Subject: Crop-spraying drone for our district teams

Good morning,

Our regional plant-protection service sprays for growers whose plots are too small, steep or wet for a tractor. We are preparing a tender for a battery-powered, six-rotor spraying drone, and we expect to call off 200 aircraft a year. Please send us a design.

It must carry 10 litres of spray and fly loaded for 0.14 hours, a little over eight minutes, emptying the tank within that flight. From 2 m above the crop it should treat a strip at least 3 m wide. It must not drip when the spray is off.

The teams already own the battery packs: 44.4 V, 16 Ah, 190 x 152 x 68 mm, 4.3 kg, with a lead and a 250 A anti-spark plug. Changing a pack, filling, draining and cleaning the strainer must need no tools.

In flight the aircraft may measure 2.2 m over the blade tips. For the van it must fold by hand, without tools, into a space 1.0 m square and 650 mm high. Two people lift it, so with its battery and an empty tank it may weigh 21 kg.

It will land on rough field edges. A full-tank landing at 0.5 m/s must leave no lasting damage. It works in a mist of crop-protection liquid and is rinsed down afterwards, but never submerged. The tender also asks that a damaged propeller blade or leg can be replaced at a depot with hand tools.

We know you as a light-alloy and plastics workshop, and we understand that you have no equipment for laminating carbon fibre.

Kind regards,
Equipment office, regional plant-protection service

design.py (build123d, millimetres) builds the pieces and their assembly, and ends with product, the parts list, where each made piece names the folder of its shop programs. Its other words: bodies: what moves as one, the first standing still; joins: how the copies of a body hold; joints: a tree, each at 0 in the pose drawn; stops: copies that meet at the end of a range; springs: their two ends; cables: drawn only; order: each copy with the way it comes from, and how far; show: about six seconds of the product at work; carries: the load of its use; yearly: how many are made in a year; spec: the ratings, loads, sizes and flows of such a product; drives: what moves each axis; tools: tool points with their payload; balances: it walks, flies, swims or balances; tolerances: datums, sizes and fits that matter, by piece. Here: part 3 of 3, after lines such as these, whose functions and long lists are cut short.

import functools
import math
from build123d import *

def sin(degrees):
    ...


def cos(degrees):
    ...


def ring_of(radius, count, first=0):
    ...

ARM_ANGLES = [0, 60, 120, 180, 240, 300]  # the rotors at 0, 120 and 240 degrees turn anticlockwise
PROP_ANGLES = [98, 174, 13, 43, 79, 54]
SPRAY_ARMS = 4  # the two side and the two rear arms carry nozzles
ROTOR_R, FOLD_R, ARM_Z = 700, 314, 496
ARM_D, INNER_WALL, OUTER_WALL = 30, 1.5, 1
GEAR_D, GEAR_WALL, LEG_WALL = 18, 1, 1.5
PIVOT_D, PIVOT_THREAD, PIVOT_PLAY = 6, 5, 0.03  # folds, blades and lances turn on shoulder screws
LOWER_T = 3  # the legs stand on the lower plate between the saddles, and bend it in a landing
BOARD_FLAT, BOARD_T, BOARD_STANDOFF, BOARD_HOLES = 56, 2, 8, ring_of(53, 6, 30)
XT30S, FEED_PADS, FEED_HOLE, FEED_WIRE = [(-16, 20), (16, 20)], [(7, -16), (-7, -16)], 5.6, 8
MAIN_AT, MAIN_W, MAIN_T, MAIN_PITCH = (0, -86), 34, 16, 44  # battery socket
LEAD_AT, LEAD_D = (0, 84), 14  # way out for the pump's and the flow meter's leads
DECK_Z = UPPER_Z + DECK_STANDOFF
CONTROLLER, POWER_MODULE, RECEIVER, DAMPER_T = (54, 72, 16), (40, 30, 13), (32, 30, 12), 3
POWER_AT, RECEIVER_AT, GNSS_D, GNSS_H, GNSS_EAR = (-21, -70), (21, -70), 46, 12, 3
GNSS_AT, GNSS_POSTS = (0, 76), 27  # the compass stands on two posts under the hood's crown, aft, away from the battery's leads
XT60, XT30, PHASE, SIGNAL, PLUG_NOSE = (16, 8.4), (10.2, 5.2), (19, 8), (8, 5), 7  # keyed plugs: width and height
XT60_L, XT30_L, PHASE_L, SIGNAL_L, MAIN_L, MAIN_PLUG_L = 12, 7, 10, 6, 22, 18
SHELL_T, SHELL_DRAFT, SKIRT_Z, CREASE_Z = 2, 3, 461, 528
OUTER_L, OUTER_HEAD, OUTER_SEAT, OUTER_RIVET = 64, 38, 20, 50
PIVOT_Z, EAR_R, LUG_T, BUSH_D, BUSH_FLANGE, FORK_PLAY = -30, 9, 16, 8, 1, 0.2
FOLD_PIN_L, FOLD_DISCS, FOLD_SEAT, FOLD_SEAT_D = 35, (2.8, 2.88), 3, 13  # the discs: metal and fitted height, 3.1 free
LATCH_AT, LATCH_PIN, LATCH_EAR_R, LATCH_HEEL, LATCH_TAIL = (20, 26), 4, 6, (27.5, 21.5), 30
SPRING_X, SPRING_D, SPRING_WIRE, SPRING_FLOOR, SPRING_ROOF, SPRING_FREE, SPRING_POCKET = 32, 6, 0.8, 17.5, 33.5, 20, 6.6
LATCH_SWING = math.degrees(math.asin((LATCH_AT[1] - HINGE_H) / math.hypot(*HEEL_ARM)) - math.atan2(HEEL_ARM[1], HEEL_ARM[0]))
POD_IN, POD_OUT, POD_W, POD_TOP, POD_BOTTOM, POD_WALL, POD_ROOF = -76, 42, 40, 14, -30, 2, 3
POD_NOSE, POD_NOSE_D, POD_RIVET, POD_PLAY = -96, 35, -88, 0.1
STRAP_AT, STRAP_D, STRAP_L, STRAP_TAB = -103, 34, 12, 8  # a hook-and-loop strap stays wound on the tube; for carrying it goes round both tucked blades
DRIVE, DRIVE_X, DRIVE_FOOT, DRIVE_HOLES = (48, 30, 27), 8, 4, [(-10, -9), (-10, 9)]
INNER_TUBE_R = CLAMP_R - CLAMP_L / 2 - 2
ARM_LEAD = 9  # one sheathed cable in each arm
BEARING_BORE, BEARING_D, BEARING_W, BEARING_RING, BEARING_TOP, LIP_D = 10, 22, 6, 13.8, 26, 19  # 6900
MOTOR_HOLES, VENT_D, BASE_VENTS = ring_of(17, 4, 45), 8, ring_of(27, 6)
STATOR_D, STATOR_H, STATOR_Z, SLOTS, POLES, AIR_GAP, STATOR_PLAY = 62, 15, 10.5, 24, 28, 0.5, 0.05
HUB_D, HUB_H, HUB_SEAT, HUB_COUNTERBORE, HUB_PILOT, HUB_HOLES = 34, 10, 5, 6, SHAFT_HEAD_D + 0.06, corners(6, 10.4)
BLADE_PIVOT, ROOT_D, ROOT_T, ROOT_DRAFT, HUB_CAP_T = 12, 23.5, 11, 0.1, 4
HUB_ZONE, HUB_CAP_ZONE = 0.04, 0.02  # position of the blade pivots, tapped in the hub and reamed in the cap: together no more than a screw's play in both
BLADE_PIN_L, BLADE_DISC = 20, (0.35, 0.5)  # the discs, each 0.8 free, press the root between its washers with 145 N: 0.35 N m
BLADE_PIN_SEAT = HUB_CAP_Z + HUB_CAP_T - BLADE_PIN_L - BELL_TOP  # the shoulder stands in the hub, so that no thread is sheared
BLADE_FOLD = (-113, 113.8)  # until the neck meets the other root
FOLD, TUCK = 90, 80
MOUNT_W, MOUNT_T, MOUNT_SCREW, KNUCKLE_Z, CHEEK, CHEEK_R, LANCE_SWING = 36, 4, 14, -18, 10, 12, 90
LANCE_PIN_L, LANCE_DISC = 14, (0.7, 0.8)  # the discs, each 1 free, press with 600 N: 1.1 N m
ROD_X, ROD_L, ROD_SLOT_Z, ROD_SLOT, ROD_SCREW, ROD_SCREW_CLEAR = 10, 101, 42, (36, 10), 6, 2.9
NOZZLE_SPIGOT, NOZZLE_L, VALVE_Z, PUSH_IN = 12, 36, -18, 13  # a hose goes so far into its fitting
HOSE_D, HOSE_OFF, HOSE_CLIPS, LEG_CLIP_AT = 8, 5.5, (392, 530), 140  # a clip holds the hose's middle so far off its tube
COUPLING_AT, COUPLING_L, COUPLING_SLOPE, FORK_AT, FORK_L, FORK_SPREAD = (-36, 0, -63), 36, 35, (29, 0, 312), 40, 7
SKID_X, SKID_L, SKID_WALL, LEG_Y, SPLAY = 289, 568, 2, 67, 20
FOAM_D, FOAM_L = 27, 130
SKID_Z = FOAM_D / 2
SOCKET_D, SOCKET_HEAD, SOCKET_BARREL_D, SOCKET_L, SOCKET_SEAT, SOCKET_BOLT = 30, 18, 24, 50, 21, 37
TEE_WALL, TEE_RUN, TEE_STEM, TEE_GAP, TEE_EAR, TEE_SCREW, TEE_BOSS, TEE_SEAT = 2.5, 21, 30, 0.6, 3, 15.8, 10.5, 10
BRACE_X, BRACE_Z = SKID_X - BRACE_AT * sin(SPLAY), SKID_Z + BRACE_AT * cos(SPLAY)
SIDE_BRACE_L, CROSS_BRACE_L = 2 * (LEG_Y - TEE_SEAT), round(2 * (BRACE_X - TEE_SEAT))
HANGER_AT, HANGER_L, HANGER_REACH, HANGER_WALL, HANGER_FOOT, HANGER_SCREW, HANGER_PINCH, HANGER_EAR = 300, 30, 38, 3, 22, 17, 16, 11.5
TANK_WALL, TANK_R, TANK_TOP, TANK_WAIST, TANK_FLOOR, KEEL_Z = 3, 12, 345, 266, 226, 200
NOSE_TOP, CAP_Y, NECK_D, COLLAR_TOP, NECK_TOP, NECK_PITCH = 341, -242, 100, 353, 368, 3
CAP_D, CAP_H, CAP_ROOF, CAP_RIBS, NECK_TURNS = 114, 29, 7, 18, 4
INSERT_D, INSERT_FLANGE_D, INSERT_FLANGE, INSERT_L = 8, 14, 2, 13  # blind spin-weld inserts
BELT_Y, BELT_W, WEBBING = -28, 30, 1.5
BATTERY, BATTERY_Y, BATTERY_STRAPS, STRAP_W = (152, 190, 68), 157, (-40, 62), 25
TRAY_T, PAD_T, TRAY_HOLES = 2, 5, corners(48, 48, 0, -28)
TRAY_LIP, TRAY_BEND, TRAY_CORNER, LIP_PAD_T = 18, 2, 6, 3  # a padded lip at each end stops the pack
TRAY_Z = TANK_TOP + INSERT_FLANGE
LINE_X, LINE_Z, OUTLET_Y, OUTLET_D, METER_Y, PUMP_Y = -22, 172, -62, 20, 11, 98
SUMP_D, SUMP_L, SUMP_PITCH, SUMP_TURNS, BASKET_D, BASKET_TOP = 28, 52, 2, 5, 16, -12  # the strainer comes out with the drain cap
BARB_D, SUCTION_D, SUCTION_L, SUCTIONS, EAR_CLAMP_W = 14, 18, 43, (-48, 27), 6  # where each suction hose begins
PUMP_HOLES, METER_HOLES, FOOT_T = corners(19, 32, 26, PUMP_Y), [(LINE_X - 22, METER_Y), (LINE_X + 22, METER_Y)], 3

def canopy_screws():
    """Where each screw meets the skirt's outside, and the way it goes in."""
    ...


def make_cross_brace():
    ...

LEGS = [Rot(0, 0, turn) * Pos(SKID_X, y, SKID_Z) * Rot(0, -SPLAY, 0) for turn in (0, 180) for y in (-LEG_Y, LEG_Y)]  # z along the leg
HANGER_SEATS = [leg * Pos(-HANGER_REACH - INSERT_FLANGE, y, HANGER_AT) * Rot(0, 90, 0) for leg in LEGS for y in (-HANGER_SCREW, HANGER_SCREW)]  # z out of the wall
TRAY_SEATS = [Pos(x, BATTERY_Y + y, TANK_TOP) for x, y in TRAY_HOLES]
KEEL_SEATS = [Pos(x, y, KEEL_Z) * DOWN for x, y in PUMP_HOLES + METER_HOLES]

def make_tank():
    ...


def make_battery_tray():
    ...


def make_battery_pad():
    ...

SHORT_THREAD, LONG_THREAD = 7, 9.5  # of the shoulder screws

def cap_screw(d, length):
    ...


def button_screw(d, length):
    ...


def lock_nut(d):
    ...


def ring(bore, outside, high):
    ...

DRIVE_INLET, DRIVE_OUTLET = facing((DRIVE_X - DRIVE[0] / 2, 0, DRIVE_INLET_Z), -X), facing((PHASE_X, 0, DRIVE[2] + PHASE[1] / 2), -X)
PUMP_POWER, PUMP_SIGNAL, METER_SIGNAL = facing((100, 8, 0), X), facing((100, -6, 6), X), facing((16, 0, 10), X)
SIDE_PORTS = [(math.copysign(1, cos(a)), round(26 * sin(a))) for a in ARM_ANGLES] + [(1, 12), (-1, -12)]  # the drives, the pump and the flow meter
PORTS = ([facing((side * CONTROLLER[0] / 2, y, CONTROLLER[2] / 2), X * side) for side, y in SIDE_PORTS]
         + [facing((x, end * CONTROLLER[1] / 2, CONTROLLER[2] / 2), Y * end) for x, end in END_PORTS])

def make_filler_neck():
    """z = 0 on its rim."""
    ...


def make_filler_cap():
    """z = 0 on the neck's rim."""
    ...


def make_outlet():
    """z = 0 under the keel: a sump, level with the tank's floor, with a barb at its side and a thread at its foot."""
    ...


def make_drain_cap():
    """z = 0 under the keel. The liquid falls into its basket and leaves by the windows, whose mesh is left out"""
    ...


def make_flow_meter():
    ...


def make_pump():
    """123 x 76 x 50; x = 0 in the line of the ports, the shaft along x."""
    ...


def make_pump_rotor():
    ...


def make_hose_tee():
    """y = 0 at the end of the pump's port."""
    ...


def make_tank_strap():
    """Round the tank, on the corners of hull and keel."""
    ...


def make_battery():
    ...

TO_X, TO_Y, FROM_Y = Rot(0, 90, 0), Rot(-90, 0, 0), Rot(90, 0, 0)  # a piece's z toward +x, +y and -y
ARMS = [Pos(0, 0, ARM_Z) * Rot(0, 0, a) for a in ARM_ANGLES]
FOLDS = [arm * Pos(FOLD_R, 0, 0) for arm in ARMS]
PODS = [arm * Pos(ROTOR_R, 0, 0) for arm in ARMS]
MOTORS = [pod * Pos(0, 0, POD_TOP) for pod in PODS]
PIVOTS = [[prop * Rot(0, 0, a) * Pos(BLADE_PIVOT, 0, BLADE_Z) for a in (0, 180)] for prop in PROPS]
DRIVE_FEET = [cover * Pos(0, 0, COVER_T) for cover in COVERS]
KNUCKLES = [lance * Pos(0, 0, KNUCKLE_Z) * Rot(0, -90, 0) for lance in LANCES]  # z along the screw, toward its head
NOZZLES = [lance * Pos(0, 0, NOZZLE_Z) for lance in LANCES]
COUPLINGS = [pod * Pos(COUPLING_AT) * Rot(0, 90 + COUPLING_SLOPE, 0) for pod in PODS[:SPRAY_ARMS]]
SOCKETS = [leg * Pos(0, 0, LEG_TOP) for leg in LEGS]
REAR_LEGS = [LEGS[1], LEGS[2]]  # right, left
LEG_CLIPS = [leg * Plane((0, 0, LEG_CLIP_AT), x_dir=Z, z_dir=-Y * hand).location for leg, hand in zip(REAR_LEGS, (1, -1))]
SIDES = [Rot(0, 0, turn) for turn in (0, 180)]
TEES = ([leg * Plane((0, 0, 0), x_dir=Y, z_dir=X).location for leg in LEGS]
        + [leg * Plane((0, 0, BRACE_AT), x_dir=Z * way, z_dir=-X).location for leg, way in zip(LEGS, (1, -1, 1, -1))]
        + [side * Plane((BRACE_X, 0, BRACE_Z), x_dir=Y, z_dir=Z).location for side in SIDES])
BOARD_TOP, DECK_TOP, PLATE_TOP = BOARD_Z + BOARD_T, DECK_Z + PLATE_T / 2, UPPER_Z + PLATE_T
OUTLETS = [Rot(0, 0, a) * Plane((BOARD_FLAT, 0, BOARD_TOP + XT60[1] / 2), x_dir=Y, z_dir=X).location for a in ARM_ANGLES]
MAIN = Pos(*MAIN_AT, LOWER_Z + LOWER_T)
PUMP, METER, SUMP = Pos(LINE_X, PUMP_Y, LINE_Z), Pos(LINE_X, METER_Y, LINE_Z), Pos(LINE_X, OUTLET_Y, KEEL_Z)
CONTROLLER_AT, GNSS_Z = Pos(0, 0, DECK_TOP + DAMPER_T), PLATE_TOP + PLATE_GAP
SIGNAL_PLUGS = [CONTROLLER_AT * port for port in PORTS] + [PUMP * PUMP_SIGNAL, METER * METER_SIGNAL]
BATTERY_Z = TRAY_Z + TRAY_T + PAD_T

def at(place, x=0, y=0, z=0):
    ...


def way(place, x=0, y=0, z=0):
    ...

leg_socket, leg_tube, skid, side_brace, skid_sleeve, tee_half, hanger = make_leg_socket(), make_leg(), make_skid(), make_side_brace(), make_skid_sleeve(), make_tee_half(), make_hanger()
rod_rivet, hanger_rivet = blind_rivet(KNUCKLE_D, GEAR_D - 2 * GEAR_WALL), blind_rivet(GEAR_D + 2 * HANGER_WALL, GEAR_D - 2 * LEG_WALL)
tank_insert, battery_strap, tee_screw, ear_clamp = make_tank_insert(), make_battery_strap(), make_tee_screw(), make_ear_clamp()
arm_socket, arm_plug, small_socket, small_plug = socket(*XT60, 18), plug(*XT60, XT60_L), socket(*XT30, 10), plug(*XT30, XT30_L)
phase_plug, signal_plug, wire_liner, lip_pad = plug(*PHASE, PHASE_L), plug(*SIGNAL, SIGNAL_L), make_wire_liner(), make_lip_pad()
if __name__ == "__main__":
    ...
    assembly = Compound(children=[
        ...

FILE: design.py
        *[place * Pos(0, -SOCKET_BARREL_D / 2, -SOCKET_BOLT) * FROM_Y * button_screw(3, 30) for place in SOCKETS],  # Leg bolt
        *[place * Pos(0, SOCKET_BARREL_D / 2, -SOCKET_BOLT) * TO_Y * lock_nut(3) for place in SOCKETS],  # Leg nut
        *[side * Pos(SKID_X, -SKID_L / 2, SKID_Z) * Rot(0, -SPLAY, 0) * TO_Y * skid for side in SIDES],  # Skid
        *[side * Pos(SKID_X, 0, SKID_Z) * turn * Pos(0, 0, SKID_L / 2 - FOAM_L) * skid_sleeve for side in SIDES for turn in (FROM_Y, TO_Y)],  # Skid sleeve
        *[side * Pos(BRACE_X, -SIDE_BRACE_L / 2, BRACE_Z) * Rot(0, -SPLAY, 0) * TO_Y * side_brace for side in SIDES],  # Side brace
        Pos(-CROSS_BRACE_L / 2, 0, BRACE_Z) * TO_X * make_cross_brace(),  # Cross brace
        *[tee * Rot(0, turn, 0) * tee_half for tee in TEES for turn in (0, 180)],  # Tee half
        *[tee * Rot(0, turn, 0) * Pos(-TEE_SCREW, TEE_SCREW, TEE_EAR) * tee_screw for tee in TEES for turn in (0, 180)],  # Tee screw
        *[leg * Pos(0, 0, HANGER_AT) * hanger for leg in LEGS],  # Hanger
        *[leg * Pos(0, GEAR_D / 2 + HANGER_WALL, HANGER_AT) * TO_Y * hanger_rivet for leg in LEGS],  # Hanger rivet
        *[leg * Pos(HANGER_PINCH, -HANGER_EAR / 2, HANGER_AT) * FROM_Y * cap_screw(3, 12) for leg in LEGS],  # Hanger pinch screw
        Pos() * make_tank(),  # Tank
        *[seat * tank_insert for seat in HANGER_SEATS + TRAY_SEATS + KEEL_SEATS],  # Tank insert
        *[seat * Pos(0, 0, INSERT_FLANGE + FOOT_T) * cap_screw(4, 12) for seat in HANGER_SEATS + KEEL_SEATS],  # Tank screw
        Pos(0, CAP_Y, NECK_TOP) * make_filler_neck(),  # Filler neck
        Pos(0, CAP_Y, NECK_TOP) * make_filler_cap(),  # Filler cap
        Pos(0, BELT_Y, 0) * make_tank_strap(),  # Tank strap
        SUMP * make_outlet(),  # Outlet
        SUMP * make_drain_cap(),  # Drain cap
        METER * make_flow_meter(),  # Flow meter
        *[Pos(LINE_X, y, LINE_Z) * TO_Y * ring(BARB_D - 0.3, SUCTION_D, SUCTION_L) for y in SUCTIONS],  # Suction hose
        *[Pos(LINE_X, y + end, LINE_Z) * TO_Y * ear_clamp for y in SUCTIONS for end in (2, SUCTION_L - 2 - EAR_CLAMP_W)],  # Ear clamp
        PUMP * make_pump(),  # Pump
        PUMP * make_pump_rotor(),  # Pump rotor
        PUMP * PUMP_POWER * small_plug,  # Pump plug
        PUMP * Pos(0, 38, 0) * make_hose_tee(),  # Hose tee
        Pos(0, BATTERY_Y, TRAY_Z) * make_battery_tray(),  # Battery tray
        *[seat * Pos(0, 0, INSERT_FLANGE + TRAY_T) * button_screw(4, 10) for seat in TRAY_SEATS],  # Tray screw
        Pos(0, BATTERY_Y, TRAY_Z + TRAY_T) * make_battery_pad(),  # Battery pad
        *[Pos(0, BATTERY_Y + end * (BATTERY[1] + LIP_PAD_T) / 2, BATTERY_Z) * lip_pad for end in (-1, 1)],  # Lip pad
        Pos(0, BATTERY_Y, BATTERY_Z) * make_battery(),  # Battery
        *[Pos(0, BATTERY_Y + y, TRAY_Z) * battery_strap for y in BATTERY_STRAPS],  # Battery strap
    ])


# ================================================================ the product
def made(folder, material, finish, **more):
    return {"folder": folder, "material": material, "finish": finish, **more}


def bought(name, finish, material, grams, **more):
    return {"bought": name, "finish": finish, "material": material, "grams": grams, **more}


def thread(male, d, pitch, start, end):
    return {"male": male, "d": d, "pitch": pitch, "from": list(start), "to": list(end)}


def shouldered(length, threaded, grams):
    return bought(f"low-head shoulder screw {PIVOT_D} x {length}, M{PIVOT_THREAD}, 12.9, zinc flake, with locking patch", "#c4c8cc paint", "steel", grams, threads=[thread(True, PIVOT_THREAD, 0.8, (0, 0, -length), (0, 0, -length - threaded))])


AL, AL_PROFILE, NYLON = "aluminium 6061-T6", "aluminium 6063-T6", "PA6-GF30"
BLACK, BLACK_PLASTIC, RED, WHITE, BLADE_GREY, AMBER = "#17181c paint", "#17181c plastic", "#d0202c plastic", "#e4e6ee plastic", "#222838 plastic", "#e8b010 plastic"
MOTOR_KIT, NOZZLE, PUMP_UNIT = "frameless outrunner motor 6215, 150 rpm/V, 44.4 V 1700 W", "spray nozzle with diaphragm check valve, screen and 110 degree fan tip", "brushless motor with diaphragm pump head and drive, 12S version, 36 to 52 V 60 W, 5 L/min, IP67"
STRAINER, MAIN_PLUG = "spin-weld tank sump with sealed drain cap and 50 mesh strainer", "anti-spark battery connector 250 A, 400 A peak, panel socket and angled plug"

PIECES = {
    "Lower plate": made("lower_plate", AL, BLACK), "Upper plate": made("upper_plate", AL, BLACK),
    "Upper saddle": made("upper_saddle", AL_PROFILE, BLACK), "Lower saddle": made("lower_saddle", AL_PROFILE, BLACK),
    "Post": made("post", AL, "#b02020 paint"), "Canopy post": made("canopy_post", AL, BLACK), "Deck": made("deck", AL, BLACK), "Damper": made("damper", "foam", "dark grey plastic"),
    "Canopy": made("canopy", "ABS", RED), "Lower shell": made("lower_shell", "ABS", RED), "Power board": made("power_board", "FR4", "green plastic"),
    "Inner tube": made("inner_tube", AL, BLACK), "Outer tube": made("outer_tube", AL, BLACK),
    "Inner hinge": made("inner_hinge", AL, BLACK), "Outer hinge": made("outer_hinge", AL, BLACK), "Latch": made("latch", AL_PROFILE, BLACK),
    "Latch spring": made("latch_spring", "stainless steel 304", "stainless steel"), "Fold sleeve": made("fold_sleeve", "stainless steel 303", "stainless steel"),
    "Pod": made("pod", AL, BLACK), "Pod cover": made("pod_cover", AL, BLACK), "Motor base": made("motor_base", AL, BLACK), "Bearing spacer": made("bearing_spacer", AL, "aluminium"),
    "Bell": made("bell", AL, BLACK), "Motor shaft": made("motor_shaft", "stainless steel 303", "stainless steel"), "Hub": made("hub", AL, BLACK), "Hub cap": made("hub_cap", AL, "aluminium"),
    "Shaft spacer": made("shaft_spacer", AL, "aluminium"), "Blade bush": made("blade_bush", "stainless steel 303", "stainless steel"),
    "CCW blade": made("ccw_blade", NYLON, BLADE_GREY), "CW blade": made("cw_blade", NYLON, BLADE_GREY),
    "Rod mount": made("rod_mount", AL_PROFILE, BLACK), "Rod knuckle": made("rod_knuckle", AL, BLACK), "Drop rod": made("drop_rod", AL, BLACK),
    "Leg socket": made("leg_socket", AL, BLACK), "Leg": made("leg", AL, BLACK), "Skid": made("skid", "aluminium 7075-T6", BLACK), "Side brace": made("side_brace", AL, BLACK), "Cross brace": made("cross_brace", AL, BLACK),
    "Skid sleeve": bought("EVA foam sleeve 17.5 x 27 x 130", "#26272e rubber", "foam", 6), "Tee half": made("tee_half", NYLON, BLACK_PLASTIC), "Hanger": made("hanger", AL_PROFILE, BLACK),
    "Tank": made("tank", "HDPE", WHITE),
    "Battery tray": made("battery_tray", "aluminium 5052-H32", BLACK), "Battery pad": made("battery_pad", "foam", "#26272e rubber"), "Socket collar": made("socket_collar", "foam", "#26272e rubber"),
    "Stator": bought(MOTOR_KIT + ", stator and magnet ring", "copper", "steel", 165), "Magnet ring": bought(MOTOR_KIT + ", stator and magnet ring", BLACK, "steel", 95),
    "Motor drive": bought("potted field-oriented motor drive 44.4 V 80 A", "aluminium", "aluminium", 80, threads=[thread(False, 3, 0.5, (x, y, 0), (x, y, 6)) for x, y in DRIVE_HOLES]),
    "Bearing outer ring": {"bought": "BEARING 6900"}, "Bearing inner ring": {"bought": "BEARING 6900"},
    "Fold pin": shouldered(FOLD_PIN_L, LONG_THREAD, 11), "Blade screw": shouldered(BLADE_PIN_L, SHORT_THREAD, 7), "Lance screw": shouldered(LANCE_PIN_L, SHORT_THREAD, 5.5),
    "Fold spring": bought("four nested disc springs DIN 2093 A 12.5, 2600 N", "stainless steel", "stainless steel", 2),
    "Blade spring": bought("three disc springs DIN 2093 C 12.5 in series, 145 N", "stainless steel", "stainless steel", 0.75), "Lance spring": bought("three disc springs DIN 2093 A 12.5 in series, 600 N", "stainless steel", "stainless steel", 1.5),
    **{name: bought("nylon washer 6.2 x 14 x 0.5", "white plastic", "PA6", 0.07) for name in ("Friction washer", "Lance washer")},
    **{name: bought("sealed blind rivet 4 x 10, A2", "stainless steel", "stainless steel", 1, set=True) for name in ("Inner rivet", "Outer rivet", "Pod rivet", "Rod rivet", "Hanger rivet")},
    "Fold bush": bought("flanged plain bush 6 x 8 x 8", "bronze", "bronze", 2.4), "Latch pin": {"bought": "ISO2338 4x36"}, "Saddle dowel": {"bought": "ISO2338 4x10"},
    "Wire liner": bought("nylon cable bush 22 x 26", BLACK_PLASTIC, "PA6", 1.2), "Lip pad": bought("self-adhesive foam strip 11 x 3 x 140", "#26272e rubber", "foam", 0.5),
    "Tube bung": bought("slit EPDM cable bung 9 x 27", "black rubber", "rubber", 3.5), "Blade strap": bought("hook-and-loop strap 12 x 300", "black fabric", "fabric", 2),
    "Rim seal": bought("self-adhesive closed-cell EPDM foam strip 4 x 2", "#26272e rubber", "foam", 2), "Leg collar": bought("self-adhesive closed-cell EPDM foam washer 29 x 46 x 3", "#26272e rubber", "foam", 0.5),
    "Shell spacer": bought("nylon spacer 4.3 x 10 x 7", BLACK_PLASTIC, "PA6", 0.5), "Grommet": bought("EPDM grommet 30 x 40 x 58", "black rubber", "rubber", 12),

    **{name: bought(f"EPDM grommet 10.6 x 14 x 18, groove {panel}", "black rubber", "rubber", 1) for name, panel in (("Lead grommet", LOWER_T), ("Shell grommet", SHELL_T))},
    **{name: bought("steel-backed EPDM sealing washer 3.2 x 9 x 1", "black rubber", "rubber", 0.2) for name in ("Shell washer", "Canopy washer")},
    "Nozzle body": bought(NOZZLE, BLACK_PLASTIC, "acetal", 24, threads=[thread(False, 2.5, 0.45, (-7.85, 0, ROD_SCREW), (-2.5, 0, ROD_SCREW))]), "Nozzle cap": bought(NOZZLE, "#12805a plastic", "acetal", 7),
    **{name: bought("cable tie with hose saddle", BLACK_PLASTIC, "PA6", 1) for name in ("Hose clip", "Leg clip")}, "Hose coupling": bought("push-in straight coupling", "#181a38 plastic", "acetal", 5),
    "Hose fork": bought("push-in Y with tube clip", "#181a38 plastic", "acetal", 11), "Hose tee": bought("push-in tee", BLACK_PLASTIC, "acetal", 9),
    "Tank insert": bought("blind spin-weld tank insert with brass M4 thread", WHITE, "HDPE", 3, threads=[thread(False, 4, 0.7, (0, 0, INSERT_FLANGE), (0, 0, INSERT_FLANGE + 2 - INSERT_L))]),
    "Filler neck": bought("spin-weld tank neck 100 x 3", WHITE, "HDPE", 28, threads=[thread(True, NECK_D, NECK_PITCH, (0, 0, 0), (0, 0, -NECK_TURNS * NECK_PITCH))]),
    "Filler cap": bought("vented tank cap 100 x 3 with seal", WHITE, "PP", 70, threads=[thread(False, NECK_D, NECK_PITCH, (0, 0, 0), (0, 0, -NECK_TURNS * NECK_PITCH))]),
    **{name: bought(STRAINER, BLACK_PLASTIC, "HDPE", grams, threads=[thread(male, SUMP_D, SUMP_PITCH, (0, 0, -SUMP_L), (0, 0, SUMP_PITCH * SUMP_TURNS - SUMP_L))])
       for name, grams, male in (("Outlet", 18, True), ("Drain cap", 8, False))},
    "Flow meter": bought("turbine flow meter 5 V, 0.5 to 6 L/min", BLACK_PLASTIC, "PA6", 45),
    "Suction hose": bought("silicone hose 14 x 18", "#d8d8dc plastic", "silicone", 5, tube=SUCTION_D), "Ear clamp": bought("stainless ear clamp 18", "stainless steel", "stainless steel", 2),
    "Pump": bought(PUMP_UNIT, BLACK_PLASTIC, "PA6", 320), "Pump rotor": bought(PUMP_UNIT, "steel", "steel", 70),
    "Tank strap": bought("hook-and-loop strap 30 mm", "black fabric", "fabric", 25), "Battery strap": bought("hook-and-loop strap 25 mm", "black fabric", "fabric", 12),
    "Battery": bought("lithium-polymer battery 12S 44.4 V 16 Ah 20C with protection board, 250 A fuse and thermistor", "#303238 plastic", "plastic", 4300),
    "Battery socket": bought(MAIN_PLUG, AMBER, "PA6", 30, threads=[thread(False, 3, 0.5, (s * MAIN_PITCH / 2, 0, 0), (s * MAIN_PITCH / 2, 0, 6)) for s in (-1, 1)]),
    "Battery plug": bought(MAIN_PLUG, AMBER, "PA6", 28),
    "Arm socket": bought("XT60 board socket 60 A", AMBER, "PA6", 4), "Arm plug": bought("XT60 plug 60 A", AMBER, "PA6", 4),
    "Small socket": bought("XT30 board socket 15 A", AMBER, "PA6", 1), "Small plug": bought("XT30 plug 15 A", AMBER, "PA6", 1),
    "Arm fuse": bought("board fuse 50 A, 60 V DC", "white plastic", "PA6", 1), "Small fuse": bought("board fuse 5 A, 60 V DC", "white plastic", "PA6", 0.2),
    "Drive plug": bought("sealed XT60 plug 60 A with two signal pins", AMBER, "PA6", 4), "Phase plug": bought("keyed sealed three-pole plug 60 A with click-in contacts", AMBER, "PA6", 5),
    "Signal plug": bought("keyed sealed signal plug, 6 poles", "white plastic", "PA6", 0.5), "Pump plug": bought("sealed XT30 plug 15 A", AMBER, "PA6", 1),
    "Flight controller": bought("spraying flight controller with inertial sensor and barometer, 5 V 3 W", "#303238 plastic", "aluminium", 90),
    "Power module": bought("fused power module 12S to 5 V 3 A", "#303238 plastic", "aluminium", 35), "Radio receiver": bought("radio receiver with data link 2.4 GHz, 5 V 1 W", "#50545c plastic", "ABS", 18),
    "Satellite receiver": bought("satellite receiver with compass, 5 V 0.5 W", "white plastic", "ABS", 35),
    **{name: {"bought": size + " A2 with locking patch"} for size, names in {
        "ISO4762 M3x30": ["Clamp screw"], "ISO4762 M3x12": ["Hanger pinch screw"], "ISO4762 M3x10": ["Hub screw", "Saddle screw", "Plate screw"], "ISO4762 M2.5x6": ["Nozzle screw"],
        "ISO4762 M4x16": ["Pinch screw"], "ISO4762 M4x12": ["Tank screw"], "ISO4762 M4x10": ["Leg screw"], "ISO4762 M4x8": ["Motor screw"],
        "ISO7380 M3x8": ["Post screw", "Shell screw", "Board screw", "Deck screw", "Cover screw", "Drive screw", "Compass screw"], "ISO7380 M3x10": ["Canopy screw", "Mount screw", "Socket screw"],
        "ISO7380 M4x10": ["Tray screw"], "ISO7380 M6x12": ["Thrust screw"]}.items() for name in names},
    **{name: {"bought": size} for size, names in {
        "TAPPING 2.9x13 A2": ["Tee screw"], "ISO7380 M3x30 A2": ["Leg bolt"], "ISO10511 M3 stainless": ["Leg nut"], "ISO7040 M5 stainless with thread lock": ["Fold nut"],
        "ISO7089 M6": ["Thrust washer"], "CLINCH M3": ["Mount nut"],
        "STANDOFF M3x8": ["Board standoff"], "STANDOFF M3x10": ["Shell standoff", "Deck standoff"]}.items() for name in names},
}

ARM_NUMBERS = range(len(ARMS))


def of(k, name, each=1):
    """The copies of a piece that belong to arm, leg or tee k, counted from 0."""
    return [f"{name}-{k * each + i + 1}" for i in range(each)]


def one(k, name):
    return f"{name}-{k + 1}"


def blades(k):
    return of(k // 2, "CW blade" if k % 2 else "CCW blade", 2)


def top_washers(k):
    return of(k + len(ARMS), "Friction washer", 2)


def sprays(k):
    return k < SPRAY_ARMS


def put(copies, toward, travel=30):
    return {"put": [copies] if isinstance(copies, str) else copies, "from": list(toward), "travel": travel}


def first(copy):
    return {"put": [copy]}


def group(name, steps, toward, travel):
    return [{"group": name, "steps": steps}, put("@" + name, toward, travel)]


UP, BELOW, AFT = (0, 0, 1), (0, 0, -1), (0, 1, 0)
BODIES, JOINTS, STOPS, SPRINGS, DRIVES, JOINS = {"frame": ["Lower plate-1"]}, [], [], [], [], []
for k in ARM_NUMBERS:
    n, fold, across = k + 1, FOLDS[k], way(ARMS[k], y=1)
    BODIES[f"arm {n}"] = [*[one(k, name) for name in ("Outer hinge", "Latch pin", "Latch spring", "Outer tube", "Blade strap", "Pod", "Pod cover", "Motor drive", "Drive plug", "Phase plug", "Motor base", "Stator", "Bearing spacer")],
                          *[copy for name in ("Fold bush", "Outer rivet", "Pod rivet", "Pinch screw", "Drive screw", "Bearing outer ring") for copy in of(k, name, 2)], *of(k, "Cover screw", 4), *of(k, "Motor screw", 4),
                          of(k, "Wire liner", 2)[1]]
    BODIES[f"latch {n}"] = [one(k, "Latch")]
    BODIES[f"rotor {n}"] = [*[one(k, name) for name in ("Bell", "Magnet ring", "Motor shaft", "Shaft spacer", "Thrust washer", "Thrust screw", "Hub", "Hub cap")],
                            *of(k, "Bearing inner ring", 2), *of(k, "Hub screw", 4), *top_washers(k), *[copy for name in ("Friction washer", "Blade spring", "Blade screw") for copy in of(k, name, 2)]]
    crosswise = (ARM_ANGLES[k] + 90 - PROP_ANGLES[k] + 90) % 180 - 90  # turns the propeller square to its arm
    aside = {f"lance {n}": LANCE_SWING} if ARM_ANGLES[k] % 180 == 0 else {}
    JOINTS += [{"name": f"fold {n}", "type": "hinge", "on": "frame", "moves": f"arm {n}", "at": at(fold, z=PIVOT_Z), "axis": across, "range": [0, FOLD],
                "after": {f"latch {n}": LATCH_SWING, f"rotor {n}": crosswise, **aside}, "holds_by": [one(k, "Latch"), one(k, "Inner hinge")]},
               {"name": f"latch {n}", "type": "hinge", "on": f"arm {n}", "moves": f"latch {n}", "at": at(fold, LATCH_AT[0], 0, LATCH_AT[1]), "axis": across, "range": [0, LATCH_SWING]},
               {"name": f"rotor {n}", "type": "hinge", "on": f"arm {n}", "moves": f"rotor {n}", "at": at(MOTORS[k], z=BEARING_TOP / 2), "axis": UP}]
    STOPS += [*[{"joint": f"fold {n}", "at": end, "between": [one(k, "Outer hinge"), one(k, "Inner hinge")]} for end in (0, FOLD)],
              {"joint": f"latch {n}", "at": 0, "between": [one(k, "Latch"), one(k, "Inner hinge")]},  # off the lip it goes 5 degrees on, to its toe
              {"joint": f"latch {n}", "at": LATCH_SWING, "between": [one(k, "Latch"), one(k, "Outer hinge")]}]
    SPRINGS += [{"copy": one(k, "Latch spring"), "from": [f"arm {n}", at(fold, SPRING_X, 0, SPRING_FLOOR)], "to": [f"latch {n}", at(fold, SPRING_X, 0, SPRING_ROOF)]}]
    # 150 rpm/V is 0.064 N m/A: 25 A for good, 39 A at full throttle, 6,660 rpm unloaded. At 28.9 kg a rotor hovers with 47 N, 4,200 rpm and 1.36 N m; at full throttle it lifts 85 N.
    DRIVES += [{"joint": f"rotor {n}", "by": [one(k, "Stator"), one(k, "Magnet ring")], "rated": 1.6, "peak": 2.5, "speed": 6660 * 6}]
    for i, (letter, blade) in enumerate(zip("ab", blades(k))):
        BODIES[f"blade {n}{letter}"] = [blade, of(k, "Blade bush", 2)[i]]
        JOINS += [[blade, of(k, "Blade bush", 2)[i], "overmould"]]
        JOINTS += [{"name": f"blade {n}{letter}", "type": "hinge", "on": f"rotor {n}", "moves": f"blade {n}{letter}", "at": at(PIVOTS[k][i]), "axis": BELOW if k % 2 else UP,
                    "range": list(BLADE_FOLD), "holds_by": [top_washers(k)[i], blade]}]
    JOINS += [[one(k, "Inner tube"), one(k, "Inner hinge"), "glue"], [one(k, "Outer tube"), one(k, "Outer hinge"), "glue"], [one(k, "Outer tube"), one(k, "Pod"), "clamp"],
              *[[one(k, half), one(k, "Inner tube"), "clamp"] for half in ("Upper saddle", "Lower saddle")], [one(k, "Grommet"), one(k, "Inner tube"), "press"],
              *[[bush, one(k, "Outer hinge"), "press"] for bush in of(k, "Fold bush", 2)], [one(k, "Latch pin"), one(k, "Outer hinge"), "press"],
              [one(k, "Stator"), one(k, "Motor base"), "glue"], [one(k, "Magnet ring"), one(k, "Bell"), "press"], [one(k, "Motor shaft"), one(k, "Bell"), "press"],
              *[[outer, one(k, "Motor base"), "press"] for outer in of(k, "Bearing outer ring", 2)], *[[inner, one(k, "Motor shaft"), "press"] for inner in of(k, "Bearing inner ring", 2)],
              [one(k, "Arm socket"), "Power board-1", "solder"], [one(k, "Arm fuse"), "Power board-1", "solder"], [one(k, "Arm plug"), one(k, "Arm socket"), "press"], *[[one(k, name), one(k, "Motor drive"), "press"] for name in ("Drive plug", "Phase plug")],
              *[[liner, one(k, half), "press"] for liner, half in zip(of(k, "Wire liner", 2), ("Inner hinge", "Outer hinge"))],
              [one(k, "Saddle dowel"), one(k, "Lower saddle"), "press"], [one(k, "Tube bung"), one(k, "Inner tube"), "press"], [one(k, "Blade strap"), one(k, "Outer tube"), "tie"]]
    if sprays(k):
        inner_clip, outer_clip = of(k, "Hose clip", 2)
        BODIES[f"arm {n}"] += [one(k, "Rod mount"), *of(k, "Mount nut", 2), *of(k, "Mount screw", 2), inner_clip, outer_clip]
        BODIES[f"lance {n}"] = [one(k, name) for name in ("Rod knuckle", "Lance washer", "Lance spring", "Lance screw", "Rod rivet", "Drop rod", "Nozzle body", "Nozzle cap", "Nozzle screw", "Hose coupling")]
        JOINTS += [{"name": f"lance {n}", "type": "hinge", "on": f"arm {n}", "moves": f"lance {n}", "at": at(KNUCKLES[k]), "axis": way(ARMS[k], x=1), "range": [0, LANCE_SWING],
                    "holds_by": [one(k, "Lance spring"), one(k, "Rod mount")]}]
        STOPS += [{"joint": f"lance {n}", "at": end, "between": [one(k, "Rod knuckle"), one(k, "Rod mount")]} for end in (0, LANCE_SWING)]
        JOINS += [[one(k, "Drop rod"), one(k, "Rod knuckle"), "glue"], [inner_clip, one(k, "Outer tube"), "clamp"], [outer_clip, one(k, "Outer tube"), "clamp"],
                  *[[nut, one(k, "Pod cover"), "press"] for nut in of(k, "Mount nut", 2)]]

BODIES.update({"pump rotor": ["Pump rotor-1"], "filler cap": ["Filler cap-1"], "drain cap": ["Drain cap-1"]})
JOINTS += [{"name": "pump", "type": "hinge", "on": "frame", "moves": "pump rotor", "at": at(PUMP, 50), "axis": [1, 0, 0]},
           {"name": "filler cap", "type": "screw", "on": "frame", "moves": "filler cap", "at": [0, CAP_Y, NECK_TOP], "axis": UP, "pitch": NECK_PITCH, "range": [0, 360 * NECK_TURNS], "comes_out": True},
           {"name": "drain cap", "type": "screw", "on": "frame", "moves": "drain cap", "at": at(SUMP, z=-SUMP_L), "axis": BELOW, "pitch": SUMP_PITCH, "range": [0, 360 * SUMP_TURNS], "comes_out": True}]
DRIVES += [{"joint": "pump", "by": ["Pump-1", "Pump rotor-1"], "rated": 0.13, "peak": 0.3, "speed": 3500 * 6}]
# Plugs hold by their sprung contacts ("press"), the avionics by adhesive pads ("glue"), and ties and clips are drawn closed ("clamp")
INSERTS, SHELL_SEALS = len(HANGER_SEATS + TRAY_SEATS + KEEL_SEATS), ["Rim seal-1", "Socket collar-1", *of(0, "Leg collar", 4)]
TEE_TUBES = ([(one(i // 2, "Skid"), one(i, "Leg")) for i in range(4)] + [(one(i, "Leg"), one(i // 2, "Side brace")) for i in range(4)] + [(one(i, "Side brace"), "Cross brace-1") for i in range(2)])
JOINS += [*[[copy, "Lower plate-1", "press"] for copy in of(0, "Shell standoff", 6) + of(0, "Board standoff", 6)], *[[copy, "Upper plate-1", "press"] for copy in of(0, "Deck standoff", 4)],
          *[[one(i, name), "Power board-1", "solder"] for name in ("Small socket", "Small fuse") for i in range(2)], *[[one(i, "Small plug"), one(i, "Small socket"), "press"] for i in range(2)],
          ["Damper-1", "Deck-1", "glue"], ["Flight controller-1", "Damper-1", "glue"], *[[copy, "Deck-1", "glue"] for copy in ("Power module-1", "Radio receiver-1")],
          *[[one(i, "Signal plug"), unit, "press"] for i, unit in enumerate(["Flight controller-1"] * len(PORTS) + ["Pump-1", "Flow meter-1"])], ["Pump plug-1", "Pump-1", "press"],
          *[[copy, "Lower shell-1", "glue"] for copy in SHELL_SEALS], ["Shell grommet-1", "Lower shell-1", "press"],
          *[[half, held, "clamp"] for i, tubes in enumerate(TEE_TUBES) for half in of(i, "Tee half", 2) for held in tubes],
          *[[one(i, "Skid sleeve"), one(i // 2, "Skid"), "press"] for i in range(4)], *[[one(i, "Hanger"), one(i, "Leg"), "clamp"] for i in range(4)],
          *[[one(i, name), one(i + 1, "Leg"), "clamp"] for name in ("Hose fork", "Leg clip") for i in range(2)], ["Hose tee-1", "Pump-1", "press"], ["Lead grommet-1", "Lower plate-1", "press"],
          *[join for i, barb in enumerate(("Outlet-1", "Flow meter-1", "Flow meter-1", "Pump-1")) for join in ([one(i // 2, "Suction hose"), barb, "press"], [one(i, "Ear clamp"), one(i // 2, "Suction hose"), "crimp"])],
          *[[copy, "Tank-1", "weld"] for copy in of(0, "Tank insert", INSERTS)], ["Outlet-1", "Tank-1", "weld"], ["Filler neck-1", "Tank-1", "weld"], ["Tank strap-1", "Tank-1", "tie"],
          *[[pad, "Battery tray-1", "glue"] for pad in ["Battery pad-1", *of(0, "Lip pad", 2)]], *[[strap, held, "tie"] for strap in of(0, "Battery strap", 2) for held in ("Battery-1", "Battery tray-1")]]


def arm_steps(k):
    """One arm, built on the bench from the pod inward."""
    out, inward, left, right = way(ARMS[k], x=1), way(ARMS[k], x=-1), way(ARMS[k], y=1), way(ARMS[k], y=-1)
    outer_rings, inner_rings, bushes, liners = (of(k, name, 2) for name in ("Bearing outer ring", "Bearing inner ring", "Fold bush", "Wire liner"))

    def rivets(name):
        return [put(copy, side) for copy, side in zip(of(k, name, 2), (right, left))]

    # The bearings go in with retaining compound. Each bell is balanced with its magnets and shaft to G 6.3, and the blades are paired by moment within 0.1%.
    bell = [first(one(k, "Bell")), put(one(k, "Motor shaft"), UP, 45), put(one(k, "Magnet ring"), BELOW)]
    motor = [first(one(k, "Motor base")), put([outer_rings[1], inner_rings[1]], BELOW), put([one(k, "Bearing spacer"), one(k, "Shaft spacer")], BELOW), put([outer_rings[0], inner_rings[0]], BELOW), put(one(k, "Stator"), UP),
             *group(f"bell {k + 1}", bell, UP, 45), put(one(k, "Thrust washer"), BELOW), put(one(k, "Thrust screw"), BELOW)]
    cover = [first(one(k, "Pod cover")), *([put(of(k, "Mount nut", 2), UP)] if sprays(k) else []), put(one(k, "Motor drive"), UP), put(of(k, "Drive screw", 2), BELOW),
             put([one(k, "Drive plug"), one(k, "Phase plug")], inward, 12)]
    hinge = [first(one(k, "Outer hinge")), put(bushes[0], right), put(bushes[1], left), put(liners[1], inward), put(one(k, "Outer tube"), out, 60), *rivets("Outer rivet")]
    root = [first(one(k, "Inner hinge")), put(liners[0], out), put(one(k, "Inner tube"), inward, 60), *rivets("Inner rivet"), put(one(k, "Grommet"), inward, 90), put(one(k, "Tube bung"), inward)]
    return [first(one(k, "Pod")), *group(f"motor {k + 1}", motor, UP, 40), put(of(k, "Motor screw", 4), BELOW, 60), *group(f"cover {k + 1}", cover, BELOW, 45), put(of(k, "Cover screw", 4), BELOW),
            *group(f"outer arm {k + 1}", hinge, inward, 70), *rivets("Pod rivet"), put(of(k, "Pinch screw", 2), right, 40), {"put": [one(k, "Blade strap")], "in_place": "wound"},
            *group(f"inner arm {k + 1}", root, inward, 40), put(one(k, "Fold spring"), right), put(one(k, "Fold pin"), right, 55), put(one(k, "Fold sleeve"), left), put(one(k, "Fold nut"), left),
            put(one(k, "Latch spring"), UP), put(one(k, "Latch"), UP), put(one(k, "Latch pin"), right, 45)]


def lance_steps(k):
    inward = way(ARMS[k], x=-1)
    lance = [first(one(k, "Rod knuckle")), put(one(k, "Drop rod"), BELOW), put(one(k, "Rod rivet"), inward), put([one(k, "Nozzle body"), one(k, "Nozzle cap")], BELOW, 40), put(one(k, "Nozzle screw"), inward),
             *[put(one(k, name), inward) for name in ("Lance washer", "Rod mount", "Lance spring", "Lance screw")]]
    return [*group(f"lance {k + 1}", lance, BELOW, 30), {"put": of(k, "Mount screw", 2), "path": [[0, 0, -15], at(Rot(0, 0, ARM_ANGLES[k]), x=60)]},
            {"put": of(k, "Hose clip", 2), "in_place": "tied"}, put(one(k, "Hose coupling"), BELOW)]


def leg_steps(i):
    """The hanger is riveted to its leg on the bench, which sets its height and its turn."""
    leg, up = LEGS[i], way(LEGS[i], z=1)
    bench = [first(one(i, "Leg")), put(one(i, "Hanger"), up, 190), put(one(i, "Hanger rivet"), way(leg, y=1)), put(one(i, "Hanger pinch screw"), way(leg, y=-1), 20),
             *([put(one(i - 1, "Hose fork"), up, 180)] if leg in REAR_LEGS else [])]
    return [*group(f"leg {i + 1}", bench, LEG_WAYS[i], 40), put(one(i, "Leg bolt"), way(leg, y=-1), 35), put(one(i, "Leg nut"), way(leg, y=1), 15)]


def tee_steps(i):
    near, far = of(i, "Tee half", 2)
    front, back = way(TEES[i], z=1), way(TEES[i], z=-1)
    return [put(near, front, 20), put(far, back, 20), put(one(2 * i, "Tee screw"), front, 20), put(one(2 * i + 1, "Tee screw"), back, 20)]


def everywhere(name, each=1):
    return of(0, name, each * len(ARMS))


def suction(i):
    return [put(one(i, "Suction hose"), AFT, 14), put(of(i, "Ear clamp", 2), AFT, SUCTION_L + 4)]


def tank_steps():
    seats = HANGER_SEATS + TRAY_SEATS + KEEL_SEATS
    return [first("Tank-1"), *[put(one(i, "Tank insert"), way(seat, z=1), 20) for i, seat in enumerate(seats)], put("Outlet-1", BELOW, 40), put("Drain cap-1", BELOW, 50), put("Filler neck-1", UP), {"put": ["Tank strap-1"], "in_place": "wound"},
            *suction(0), put("Flow meter-1", AFT, 14), *suction(1), *group("pump", [{"put": ["Pump-1", "Pump rotor-1"]}, put("Hose tee-1", AFT)], AFT, 110), put(of(0, "Tank screw", 14)[8:], BELOW, 50),
            put(["Pump plug-1", *of(0, "Signal plug", len(SIGNAL_PLUGS))[len(PORTS):]], (1, 0, 0), 12),
            put("Battery tray-1", UP), put(of(0, "Tray screw", 4), UP), put("Battery pad-1", UP), put(of(0, "Lip pad", 2), UP)]


BOARD_STEPS = [first("Power board-1"), put(everywhere("Arm socket") + of(0, "Small socket", 2), UP), put(everywhere("Arm fuse") + of(0, "Small fuse", 2), UP)]
LEG_WAYS = [way(leg, z=-1) for leg in LEGS]
SHELL_STEPS = [first("Lower shell-1"), {"put": SHELL_SEALS[:1], "in_place": "wound"}, put([*SHELL_SEALS[1:], "Shell grommet-1"], UP)]
# The cable is pulled through each arm on the bench, and the phase contacts click into their plug below the pod's roof; the order names pieces only
ORDER = [
    first("Lower plate-1"), put("Lead grommet-1", UP), put(of(0, "Shell standoff", 6), UP), put(of(0, "Board standoff", 6), BELOW),
    put(of(0, "Post", 6) + of(0, "Canopy post", 2), UP), put(of(0, "Post screw", 8), BELOW), put("Battery socket-1", UP), put(of(0, "Socket screw", 2), BELOW),
    *group("board", BOARD_STEPS, UP, 50), put(of(0, "Board screw", 6), UP), put(everywhere("Lower saddle"), UP), put(everywhere("Saddle screw", 4), BELOW), put(everywhere("Saddle dowel"), UP),
    put(of(0, "Shell spacer", 6), BELOW), *group("belly", SHELL_STEPS, BELOW, 30), put(of(0, "Shell washer", 6), BELOW), put(of(0, "Shell screw", 6), BELOW), *[put(one(i, "Leg socket"), LEG_WAYS[i]) for i in range(4)], put(of(0, "Leg screw", 16), UP),
    *[step for k in ARM_NUMBERS for step in [*group(f"arm {k + 1}", arm_steps(k), UP, 60), put(one(k, "Arm plug"), way(ARMS[k], x=1), 12)]],
    put(of(0, "Small plug", 2), UP), put(everywhere("Upper saddle"), UP), put(everywhere("Clamp screw", 4), UP, 45),
    *group("top", [first("Upper plate-1"), put(of(0, "Deck standoff", 4), BELOW), put(of(3, "Post", 2), UP), put(of(0, "Compass screw", 2), BELOW)], UP, 40),
    put(of(1, "Post screw", 8), UP), put(everywhere("Plate screw", 4), UP),
    *[step for i in range(len(LEGS)) for step in leg_steps(i)],
    *group("tank", tank_steps(), (0, -1, 0), 320), *[put(of(i, "Tank screw", 2), way(leg, x=1), 20) for i, leg in enumerate(LEGS)],
    *group("braces", [first("Cross brace-1"), put(of(0, "Side brace", 2), UP), *tee_steps(8), *tee_steps(9)], BELOW, 120), *[step for i in range(4, 8) for step in tee_steps(i)],
    *[step for i, side in enumerate(SIDES) for step in group(f"skid {i + 1}", [first(one(i, "Skid")), put(one(2 * i, "Skid sleeve"), way(side, y=-1), 140), put(one(2 * i + 1, "Skid sleeve"), way(side, y=1), 140)], BELOW, 30)],
    *[step for i in range(4) for step in tee_steps(i)],
    *[step for k in ARM_NUMBERS if sprays(k) for step in lance_steps(k)], {"put": of(0, "Leg clip", 2), "in_place": "tied"},
    put("Deck-1", UP, 50), put(of(0, "Deck screw", 4), UP), put("Damper-1", UP), put("Flight controller-1", UP), *[put(one(i, "Signal plug"), way(port, z=1), 12) for i, port in enumerate(PORTS)],
    put(["Power module-1", "Radio receiver-1", "Satellite receiver-1"], UP), put(of(1, "Compass screw", 2), UP),
    put("Canopy-1", UP, 100), *[put(one(i, name), -inward) for i, (_, inward) in enumerate(canopy_screws()) for name in ("Canopy washer", "Canopy screw")],
    put(everywhere("Hub"), UP), put(everywhere("Hub screw", 4), UP), put(everywhere("Friction washer", 2), UP),
    *[step for k in ARM_NUMBERS for blade, bush in zip(blades(k), of(k, "Blade bush", 2)) for step in group(f"moulded {blade}", [first(bush), put(blade, UP)], UP, 30)],
    put([washer for k in ARM_NUMBERS for washer in top_washers(k)], UP),
    put(everywhere("Blade spring", 2), UP), put(everywhere("Hub cap"), UP), put(everywhere("Blade screw", 2), UP),
    put("Filler cap-1", UP), {"put": ["Battery-1"], "path": [[0, 0, 14], [0, 200, 0]]}, {"put": of(0, "Battery strap", 2), "in_place": "wound"}, put("Battery plug-1", BELOW, 15)]


# Supply: the 44.4 V 16 Ah battery feeds the power board by two 6 AWG leads and the anti-spark plug, which is the isolator: 90 A in a loaded hover, and for seconds up to the 200 A at which the flight controller holds it. Its 250 A fuse is in the pack; each outlet has its own on the board, 50 A for an arm and 5 A for the pump and for the power module.
# 44.4 V, 39 A at most, to each arm: XT60 outlet, a sheathed cable with two 4 mm2 cores and a signal pair, the 80 A drive in the pod, three plugged phase wires to the stator. The motors have no brake or encoder.
# 44.4 V, 2 A: XT30 outlet to the pump's own drive.  44.4 V, 0.5 A: XT30 outlet to the fused power module.
# 5 V, 3 A: power module to the flight controller, which feeds the radio receiver, the satellite receiver and the flow meter.
# Signals: a plugged lead from the flight controller to the pump, one back from the flow meter, and one to each arm's plug, where it enters the sheath.
# Stop: there is no button. The radio disarms all seven drives; a lost link or a low battery starts a landing.
def stop(body, place, point, toward):
    return [body, at(place, *point), way(place, *toward)]


def cable(d, finish, *through):
    return {"d": d, "finish": finish, "through": list(through)}


def leaving(body, mouth, length):
    """Where a lead comes out of the back of its plug."""
    return stop(body, mouth, (0, 0, length), UP)


def entering(body, mouth, length):
    return stop(body, mouth, (0, 0, length), BELOW)


SLACK_R, SLACK_PITCH, SLACK_TURNS, FOLD_LEAD_Z = 9, 85, 3, -3


def slack(body, arm):
    """The cable is set in three springy turns in the outer tube: 50 mm to spare, of which the fold takes 42, and they draw it back as the hinge shuts."""
    start, lead = ROTOR_R + POD_RIVET - (SLACK_TURNS - 0.5) * SLACK_PITCH, SLACK_PITCH / (2 * math.pi)
    return [stop(body, arm, (start + SLACK_PITCH * turn / 360, SLACK_R * sin(turn), -SLACK_R * cos(turn)), (lead, SLACK_R * cos(turn), SLACK_R * sin(turn))) for turn in range(90, SLACK_TURNS * 360, 90)]


HERE, HOSE, SLEEVED = Pos(), "#d8d8dc plastic", "black rubber"
# The delivery hoses stand here with the wires, and each hose coupling hangs between two of them
CABLES = []
for k in ARM_NUMBERS:
    arm, body, ahead = ARMS[k], f"arm {k + 1}", (1, 0, 0)
    CABLES += [cable(ARM_LEAD, SLEEVED, leaving("frame", OUTLETS[k], XT60_L), *[stop("frame", arm, (INNER_TUBE_R + x, 0, 0), ahead) for x in (-2, 8)], stop("frame", FOLDS[k], (-2, 0, FOLD_LEAD_Z), ahead),
                     *[stop(body, FOLDS[k], (x, 0, FOLD_LEAD_Z), ahead) for x in (2, OUTER_RIVET)], *slack(body, arm), entering(body, DRIVE_FEET[k] * DRIVE_INLET, XT60_L))]
    side, y = SIDE_PORTS[k]
    CABLES += [cable(2.5, "light grey rubber", leaving("frame", SIGNAL_PLUGS[k], SIGNAL_L), stop("frame", HERE, (side * 48, y, DECK_Z - 2), BELOW),
                     stop("frame", arm, (BOARD_FLAT + XT60_L / 2, 0, BOARD_TOP + XT60[1] - ARM_Z), BELOW))]
    for (x, y), pole in zip(ring_of(1.7, 3), (0, 5, -5)):  # long enough to be unplugged with the cover off
        vent = BASE_VENTS[3][0] + x
        CABLES += [cable(2.8, SLEEVED, leaving(body, DRIVE_FEET[k] * Pos(0, pole, 0) * DRIVE_OUTLET, PHASE_L), stop(body, PODS[k], (vent + 11, 2 * y, 0), (-1, 0, 0)),
                         stop(body, PODS[k], (vent, y, POD_TOP - POD_ROOF), UP), stop(body, PODS[k], (vent, y, POD_TOP + STATOR_Z - 3), UP))]
    if sprays(k):
        leg, hand, lance = REAR_LEGS[k // 2], 1 if k < 2 else -1, f"lance {k + 1}"
        fork = (FORK_AT[0], (1 if ARM_ANGLES[k] % 180 else -1) * hand * FORK_SPREAD, FORK_AT[2] + FORK_L / 2)
        loop = ([((314, 22, 444), (-1, 0.2, -0.33)), ((242, 32, 421), (-1, 0.25, -0.45))] if ARM_ANGLES[k] % 180 == 0 else [((181, 246, 456), (-0.1, -1, -0.25)), ((180, 132, 416), (0.1, -1, -0.6))])
        CABLES += [cable(HOSE_D, HOSE, stop("frame", leg * Pos(0, 0, -PUSH_IN), fork, UP), stop("frame", leg, fork, UP), *[stop("frame", HERE, (hand * x, y, z), (-hand * u, -v, -w)) for (x, y, z), (u, v, w) in loop[::-1]],
                         *[stop(body, arm, (r, 0, -ARM_D / 2 - HOSE_OFF), ahead) for r in HOSE_CLIPS], stop(body, PODS[k], (STRAP_AT, 0, POD_BOTTOM - 3), (1, 0, -0.3)),
                         stop(body, PODS[k], (POD_IN, 0, POD_BOTTOM - 11), (1, 0, -0.32)), stop(lance, COUPLINGS[k], (0, 0, -COUPLING_L / 2), UP), stop(lance, COUPLINGS[k], (0, 0, 0), UP)),
                   cable(HOSE_D, HOSE, stop(lance, COUPLINGS[k], (0, 0, 0), UP), stop(lance, COUPLINGS[k], (0, 0, COUPLING_L / 2), UP), stop(lance, NOZZLES[k], (0, 0, NOZZLE_SPIGOT + PUSH_IN + 10), BELOW), stop(lance, NOZZLES[k], (0, 0, NOZZLE_SPIGOT), BELOW))]
for leg, clip, hand in zip(REAR_LEGS, LEG_CLIPS, (1, -1)):  # delivery hoses from the tee up the rear legs
    CABLES += [cable(HOSE_D, HOSE, *[stop("frame", PUMP, (hand * x, 52, 0), (hand, 0, 0)) for x in (20 - PUSH_IN, 20)], stop("frame", HERE, (hand * 110, 140, 120), (hand, -0.2, -0.6)), stop("frame", HERE, (hand * 196, 104, 72), (hand, -0.3, 0)),
                     stop("frame", clip, (0, 0, -GEAR_D / 2 - HOSE_OFF), (1, 0, 0)), *[stop("frame", leg, (FORK_AT[0], 0, FORK_AT[2] - FORK_L / 2 + z), UP) for z in (0, PUSH_IN)])]
for (x, y), colour in zip(FEED_PADS, ("red rubber", SLEEVED)):  # from the battery to its plug, and from the socket to the board
    CABLES += [cable(FEED_WIRE, colour, stop("frame", HERE, (x, MAIN_AT[1] + MAIN_T / 2, 451), AFT), stop("frame", HERE, (x, BATTERY_Y - BATTERY[1] / 2, BATTERY_Z + 56), AFT)),
               cable(FEED_WIRE, colour, stop("frame", MAIN, (x, 0, MAIN_L - 12), UP), stop("frame", HERE, (x, (MAIN_AT[1] + y) / 2, 514), AFT), stop("frame", HERE, (x, y, BOARD_TOP), BELOW))]
BOX_Z = DECK_TOP + 8
POWER_PLUG, RADIO_PLUG, COMPASS_PLUG = SIGNAL_PLUGS[len(SIDE_PORTS):len(PORTS)]
for mouth, y in ((POWER_PLUG, POWER_AT[1] + POWER_MODULE[1] / 2), (RADIO_PLUG, RECEIVER_AT[1] + RECEIVER[1] / 2)):
    CABLES += [cable(3, SLEEVED, leaving("frame", mouth, SIGNAL_L), stop("frame", HERE, (mouth.position.X, y, BOX_Z + 1), (0, -1, 0)))]
SMALL_TOP = BOARD_TOP + 10 + XT30_L
CABLES += [cable(3, SLEEVED, leaving("frame", COMPASS_PLUG, SIGNAL_L), stop("frame", HERE, (GNSS_AT[0], GNSS_AT[1] - 12, GNSS_Z), UP)),
           cable(3.5, "red rubber", stop("frame", HERE, (*XT30S[0], SMALL_TOP), UP), stop("frame", HERE, (-32, 2, 516), (-0.7, -1, 0.2)), stop("frame", HERE, (-54, -28, DECK_Z + 1), (-0.1, -0.4, 1)),
                 stop("frame", HERE, (-57, -52, BOX_Z + 6), (0, -1, 0)), stop("frame", HERE, (POWER_AT[0] - POWER_MODULE[0] / 2, POWER_AT[1], BOX_Z), (1, 0, 0)))]


def down_to_the_keel(x):
    """Through the belly, over the battery and down beside the tank's tail."""
    return [stop("frame", HERE, (x, 62, 503), (0, 1, -0.3)), stop("frame", HERE, (x, LEAD_AT[1], 478), BELOW), stop("frame", HERE, (x, LEAD_AT[1], 458), BELOW), stop("frame", HERE, (36, 104 - x, 441), (1, 0.4, 0)),
            stop("frame", HERE, (96, 138 - x, 410), BELOW), stop("frame", HERE, (94, 138 - x, 250), BELOW)]


CABLES += [cable(4, SLEEVED, stop("frame", HERE, (*XT30S[1], SMALL_TOP), UP), stop("frame", HERE, (12, 36, 512), (-0.4, 1, 0)), *down_to_the_keel(0), stop("frame", PUMP, (130, 14, 26), BELOW), entering("frame", PUMP * PUMP_POWER, XT30_L))]
for i, (x, approach) in enumerate(((3.6, stop("frame", PUMP, (126, 0, 28), BELOW)), (-3.6, stop("frame", HERE, (96, 60, 190), (-0.6, -1, -0.1))))):  # pump and flow meter
    hand, y = SIDE_PORTS[len(ARMS) + i]
    CABLES += [cable(2.5, "light grey rubber", leaving("frame", SIGNAL_PLUGS[len(ARMS) + i], SIGNAL_L), stop("frame", HERE, (hand * 48, y, DECK_Z - 2), BELOW),
                     stop("frame", HERE, (hand * 32, 36, 505), (-hand, 0.8, 0)), *down_to_the_keel(x), approach, entering("frame", SIGNAL_PLUGS[len(PORTS) + i], SIGNAL_L))]

SPIN = {f"rotor {k + 1}": -1 if k % 2 else 1 for k in ARM_NUMBERS}
FOLDING = [joint for joint in JOINTS if joint["name"].startswith("fold")]
TUCKED = {f"blade {k + 1}{letter}": math.copysign(TUCK, sin(PROP_ANGLES[k] + joint["after"][f"rotor {k + 1}"] + turn - ARM_ANGLES[k])) * SPIN[f"rotor {k + 1}"]
          for k, joint in enumerate(FOLDING) for letter, turn in (("a", 0), ("b", 180))}  # both blades back along the arm
SHOW = [{"move": {**{name: sense * 1440 for name, sense in SPIN.items()}, "pump": 1440}, "seconds": 3, "steady": True},
        {"move": {name: value + SPIN.get(name, 0) * 1440 for joint in FOLDING for name, value in joint["after"].items()}, "seconds": 0.5},
        {"move": TUCKED, "seconds": 0.6},
        {"move": {joint["name"]: joint["range"][1] for joint in FOLDING}, "seconds": 1.2},
        {"move": {joint["name"]: 0 for joint in FOLDING}, "seconds": 1.2},
        {"move": {name: 0 for name in [*TUCKED, *(name for joint in FOLDING for name in joint["after"] if name not in SPIN)]}, "seconds": 0.6}]

# Both blade screws pass through the cap into the hub, and each fits both closely
TOLERANCES = {name: {"general": "ISO 2768-mK", "features": [{"at": [x, 0, z], "d": PIVOT_D, "size": size, "position": zone} for x in (-BLADE_PIVOT, BLADE_PIVOT)]}
              for name, z, size, zone in (("Hub", (BLADE_PIN_SEAT + HUB_H) / 2, "H9", HUB_ZONE), ("Hub cap", HUB_CAP_T / 2, "H7", HUB_CAP_ZONE))}

product = {
    "name": "Six-rotor crop-spraying drone", "yearly": 200, "pieces": PIECES, "bodies": BODIES, "joins": JOINS, "joints": JOINTS, "stops": STOPS, "springs": SPRINGS,
    "drives": DRIVES, "tools": [{"on": "Tank-1", "at": [0, -30, 280], "payload_kg": 10}], "balances": True, "cables": CABLES, "order": ORDER, "show": SHOW,
    "carries": [{"on": ["Tank-1"], "newtons": 100}], "tolerances": TOLERANCES,
    "spec": {"grams": 17800, "volts": 44.4, "watts": 4000, "run_hours": 0.14,
             "loads": [{"on": "Hub-1", "newtons": 85, "way": UP}],
             "flows": [{"of": "water", "bar": 3, "in": [LINE_X, OUTLET_Y, KEEL_Z], "out": at(PUMP, 3, 52), "bore": 4}]}}
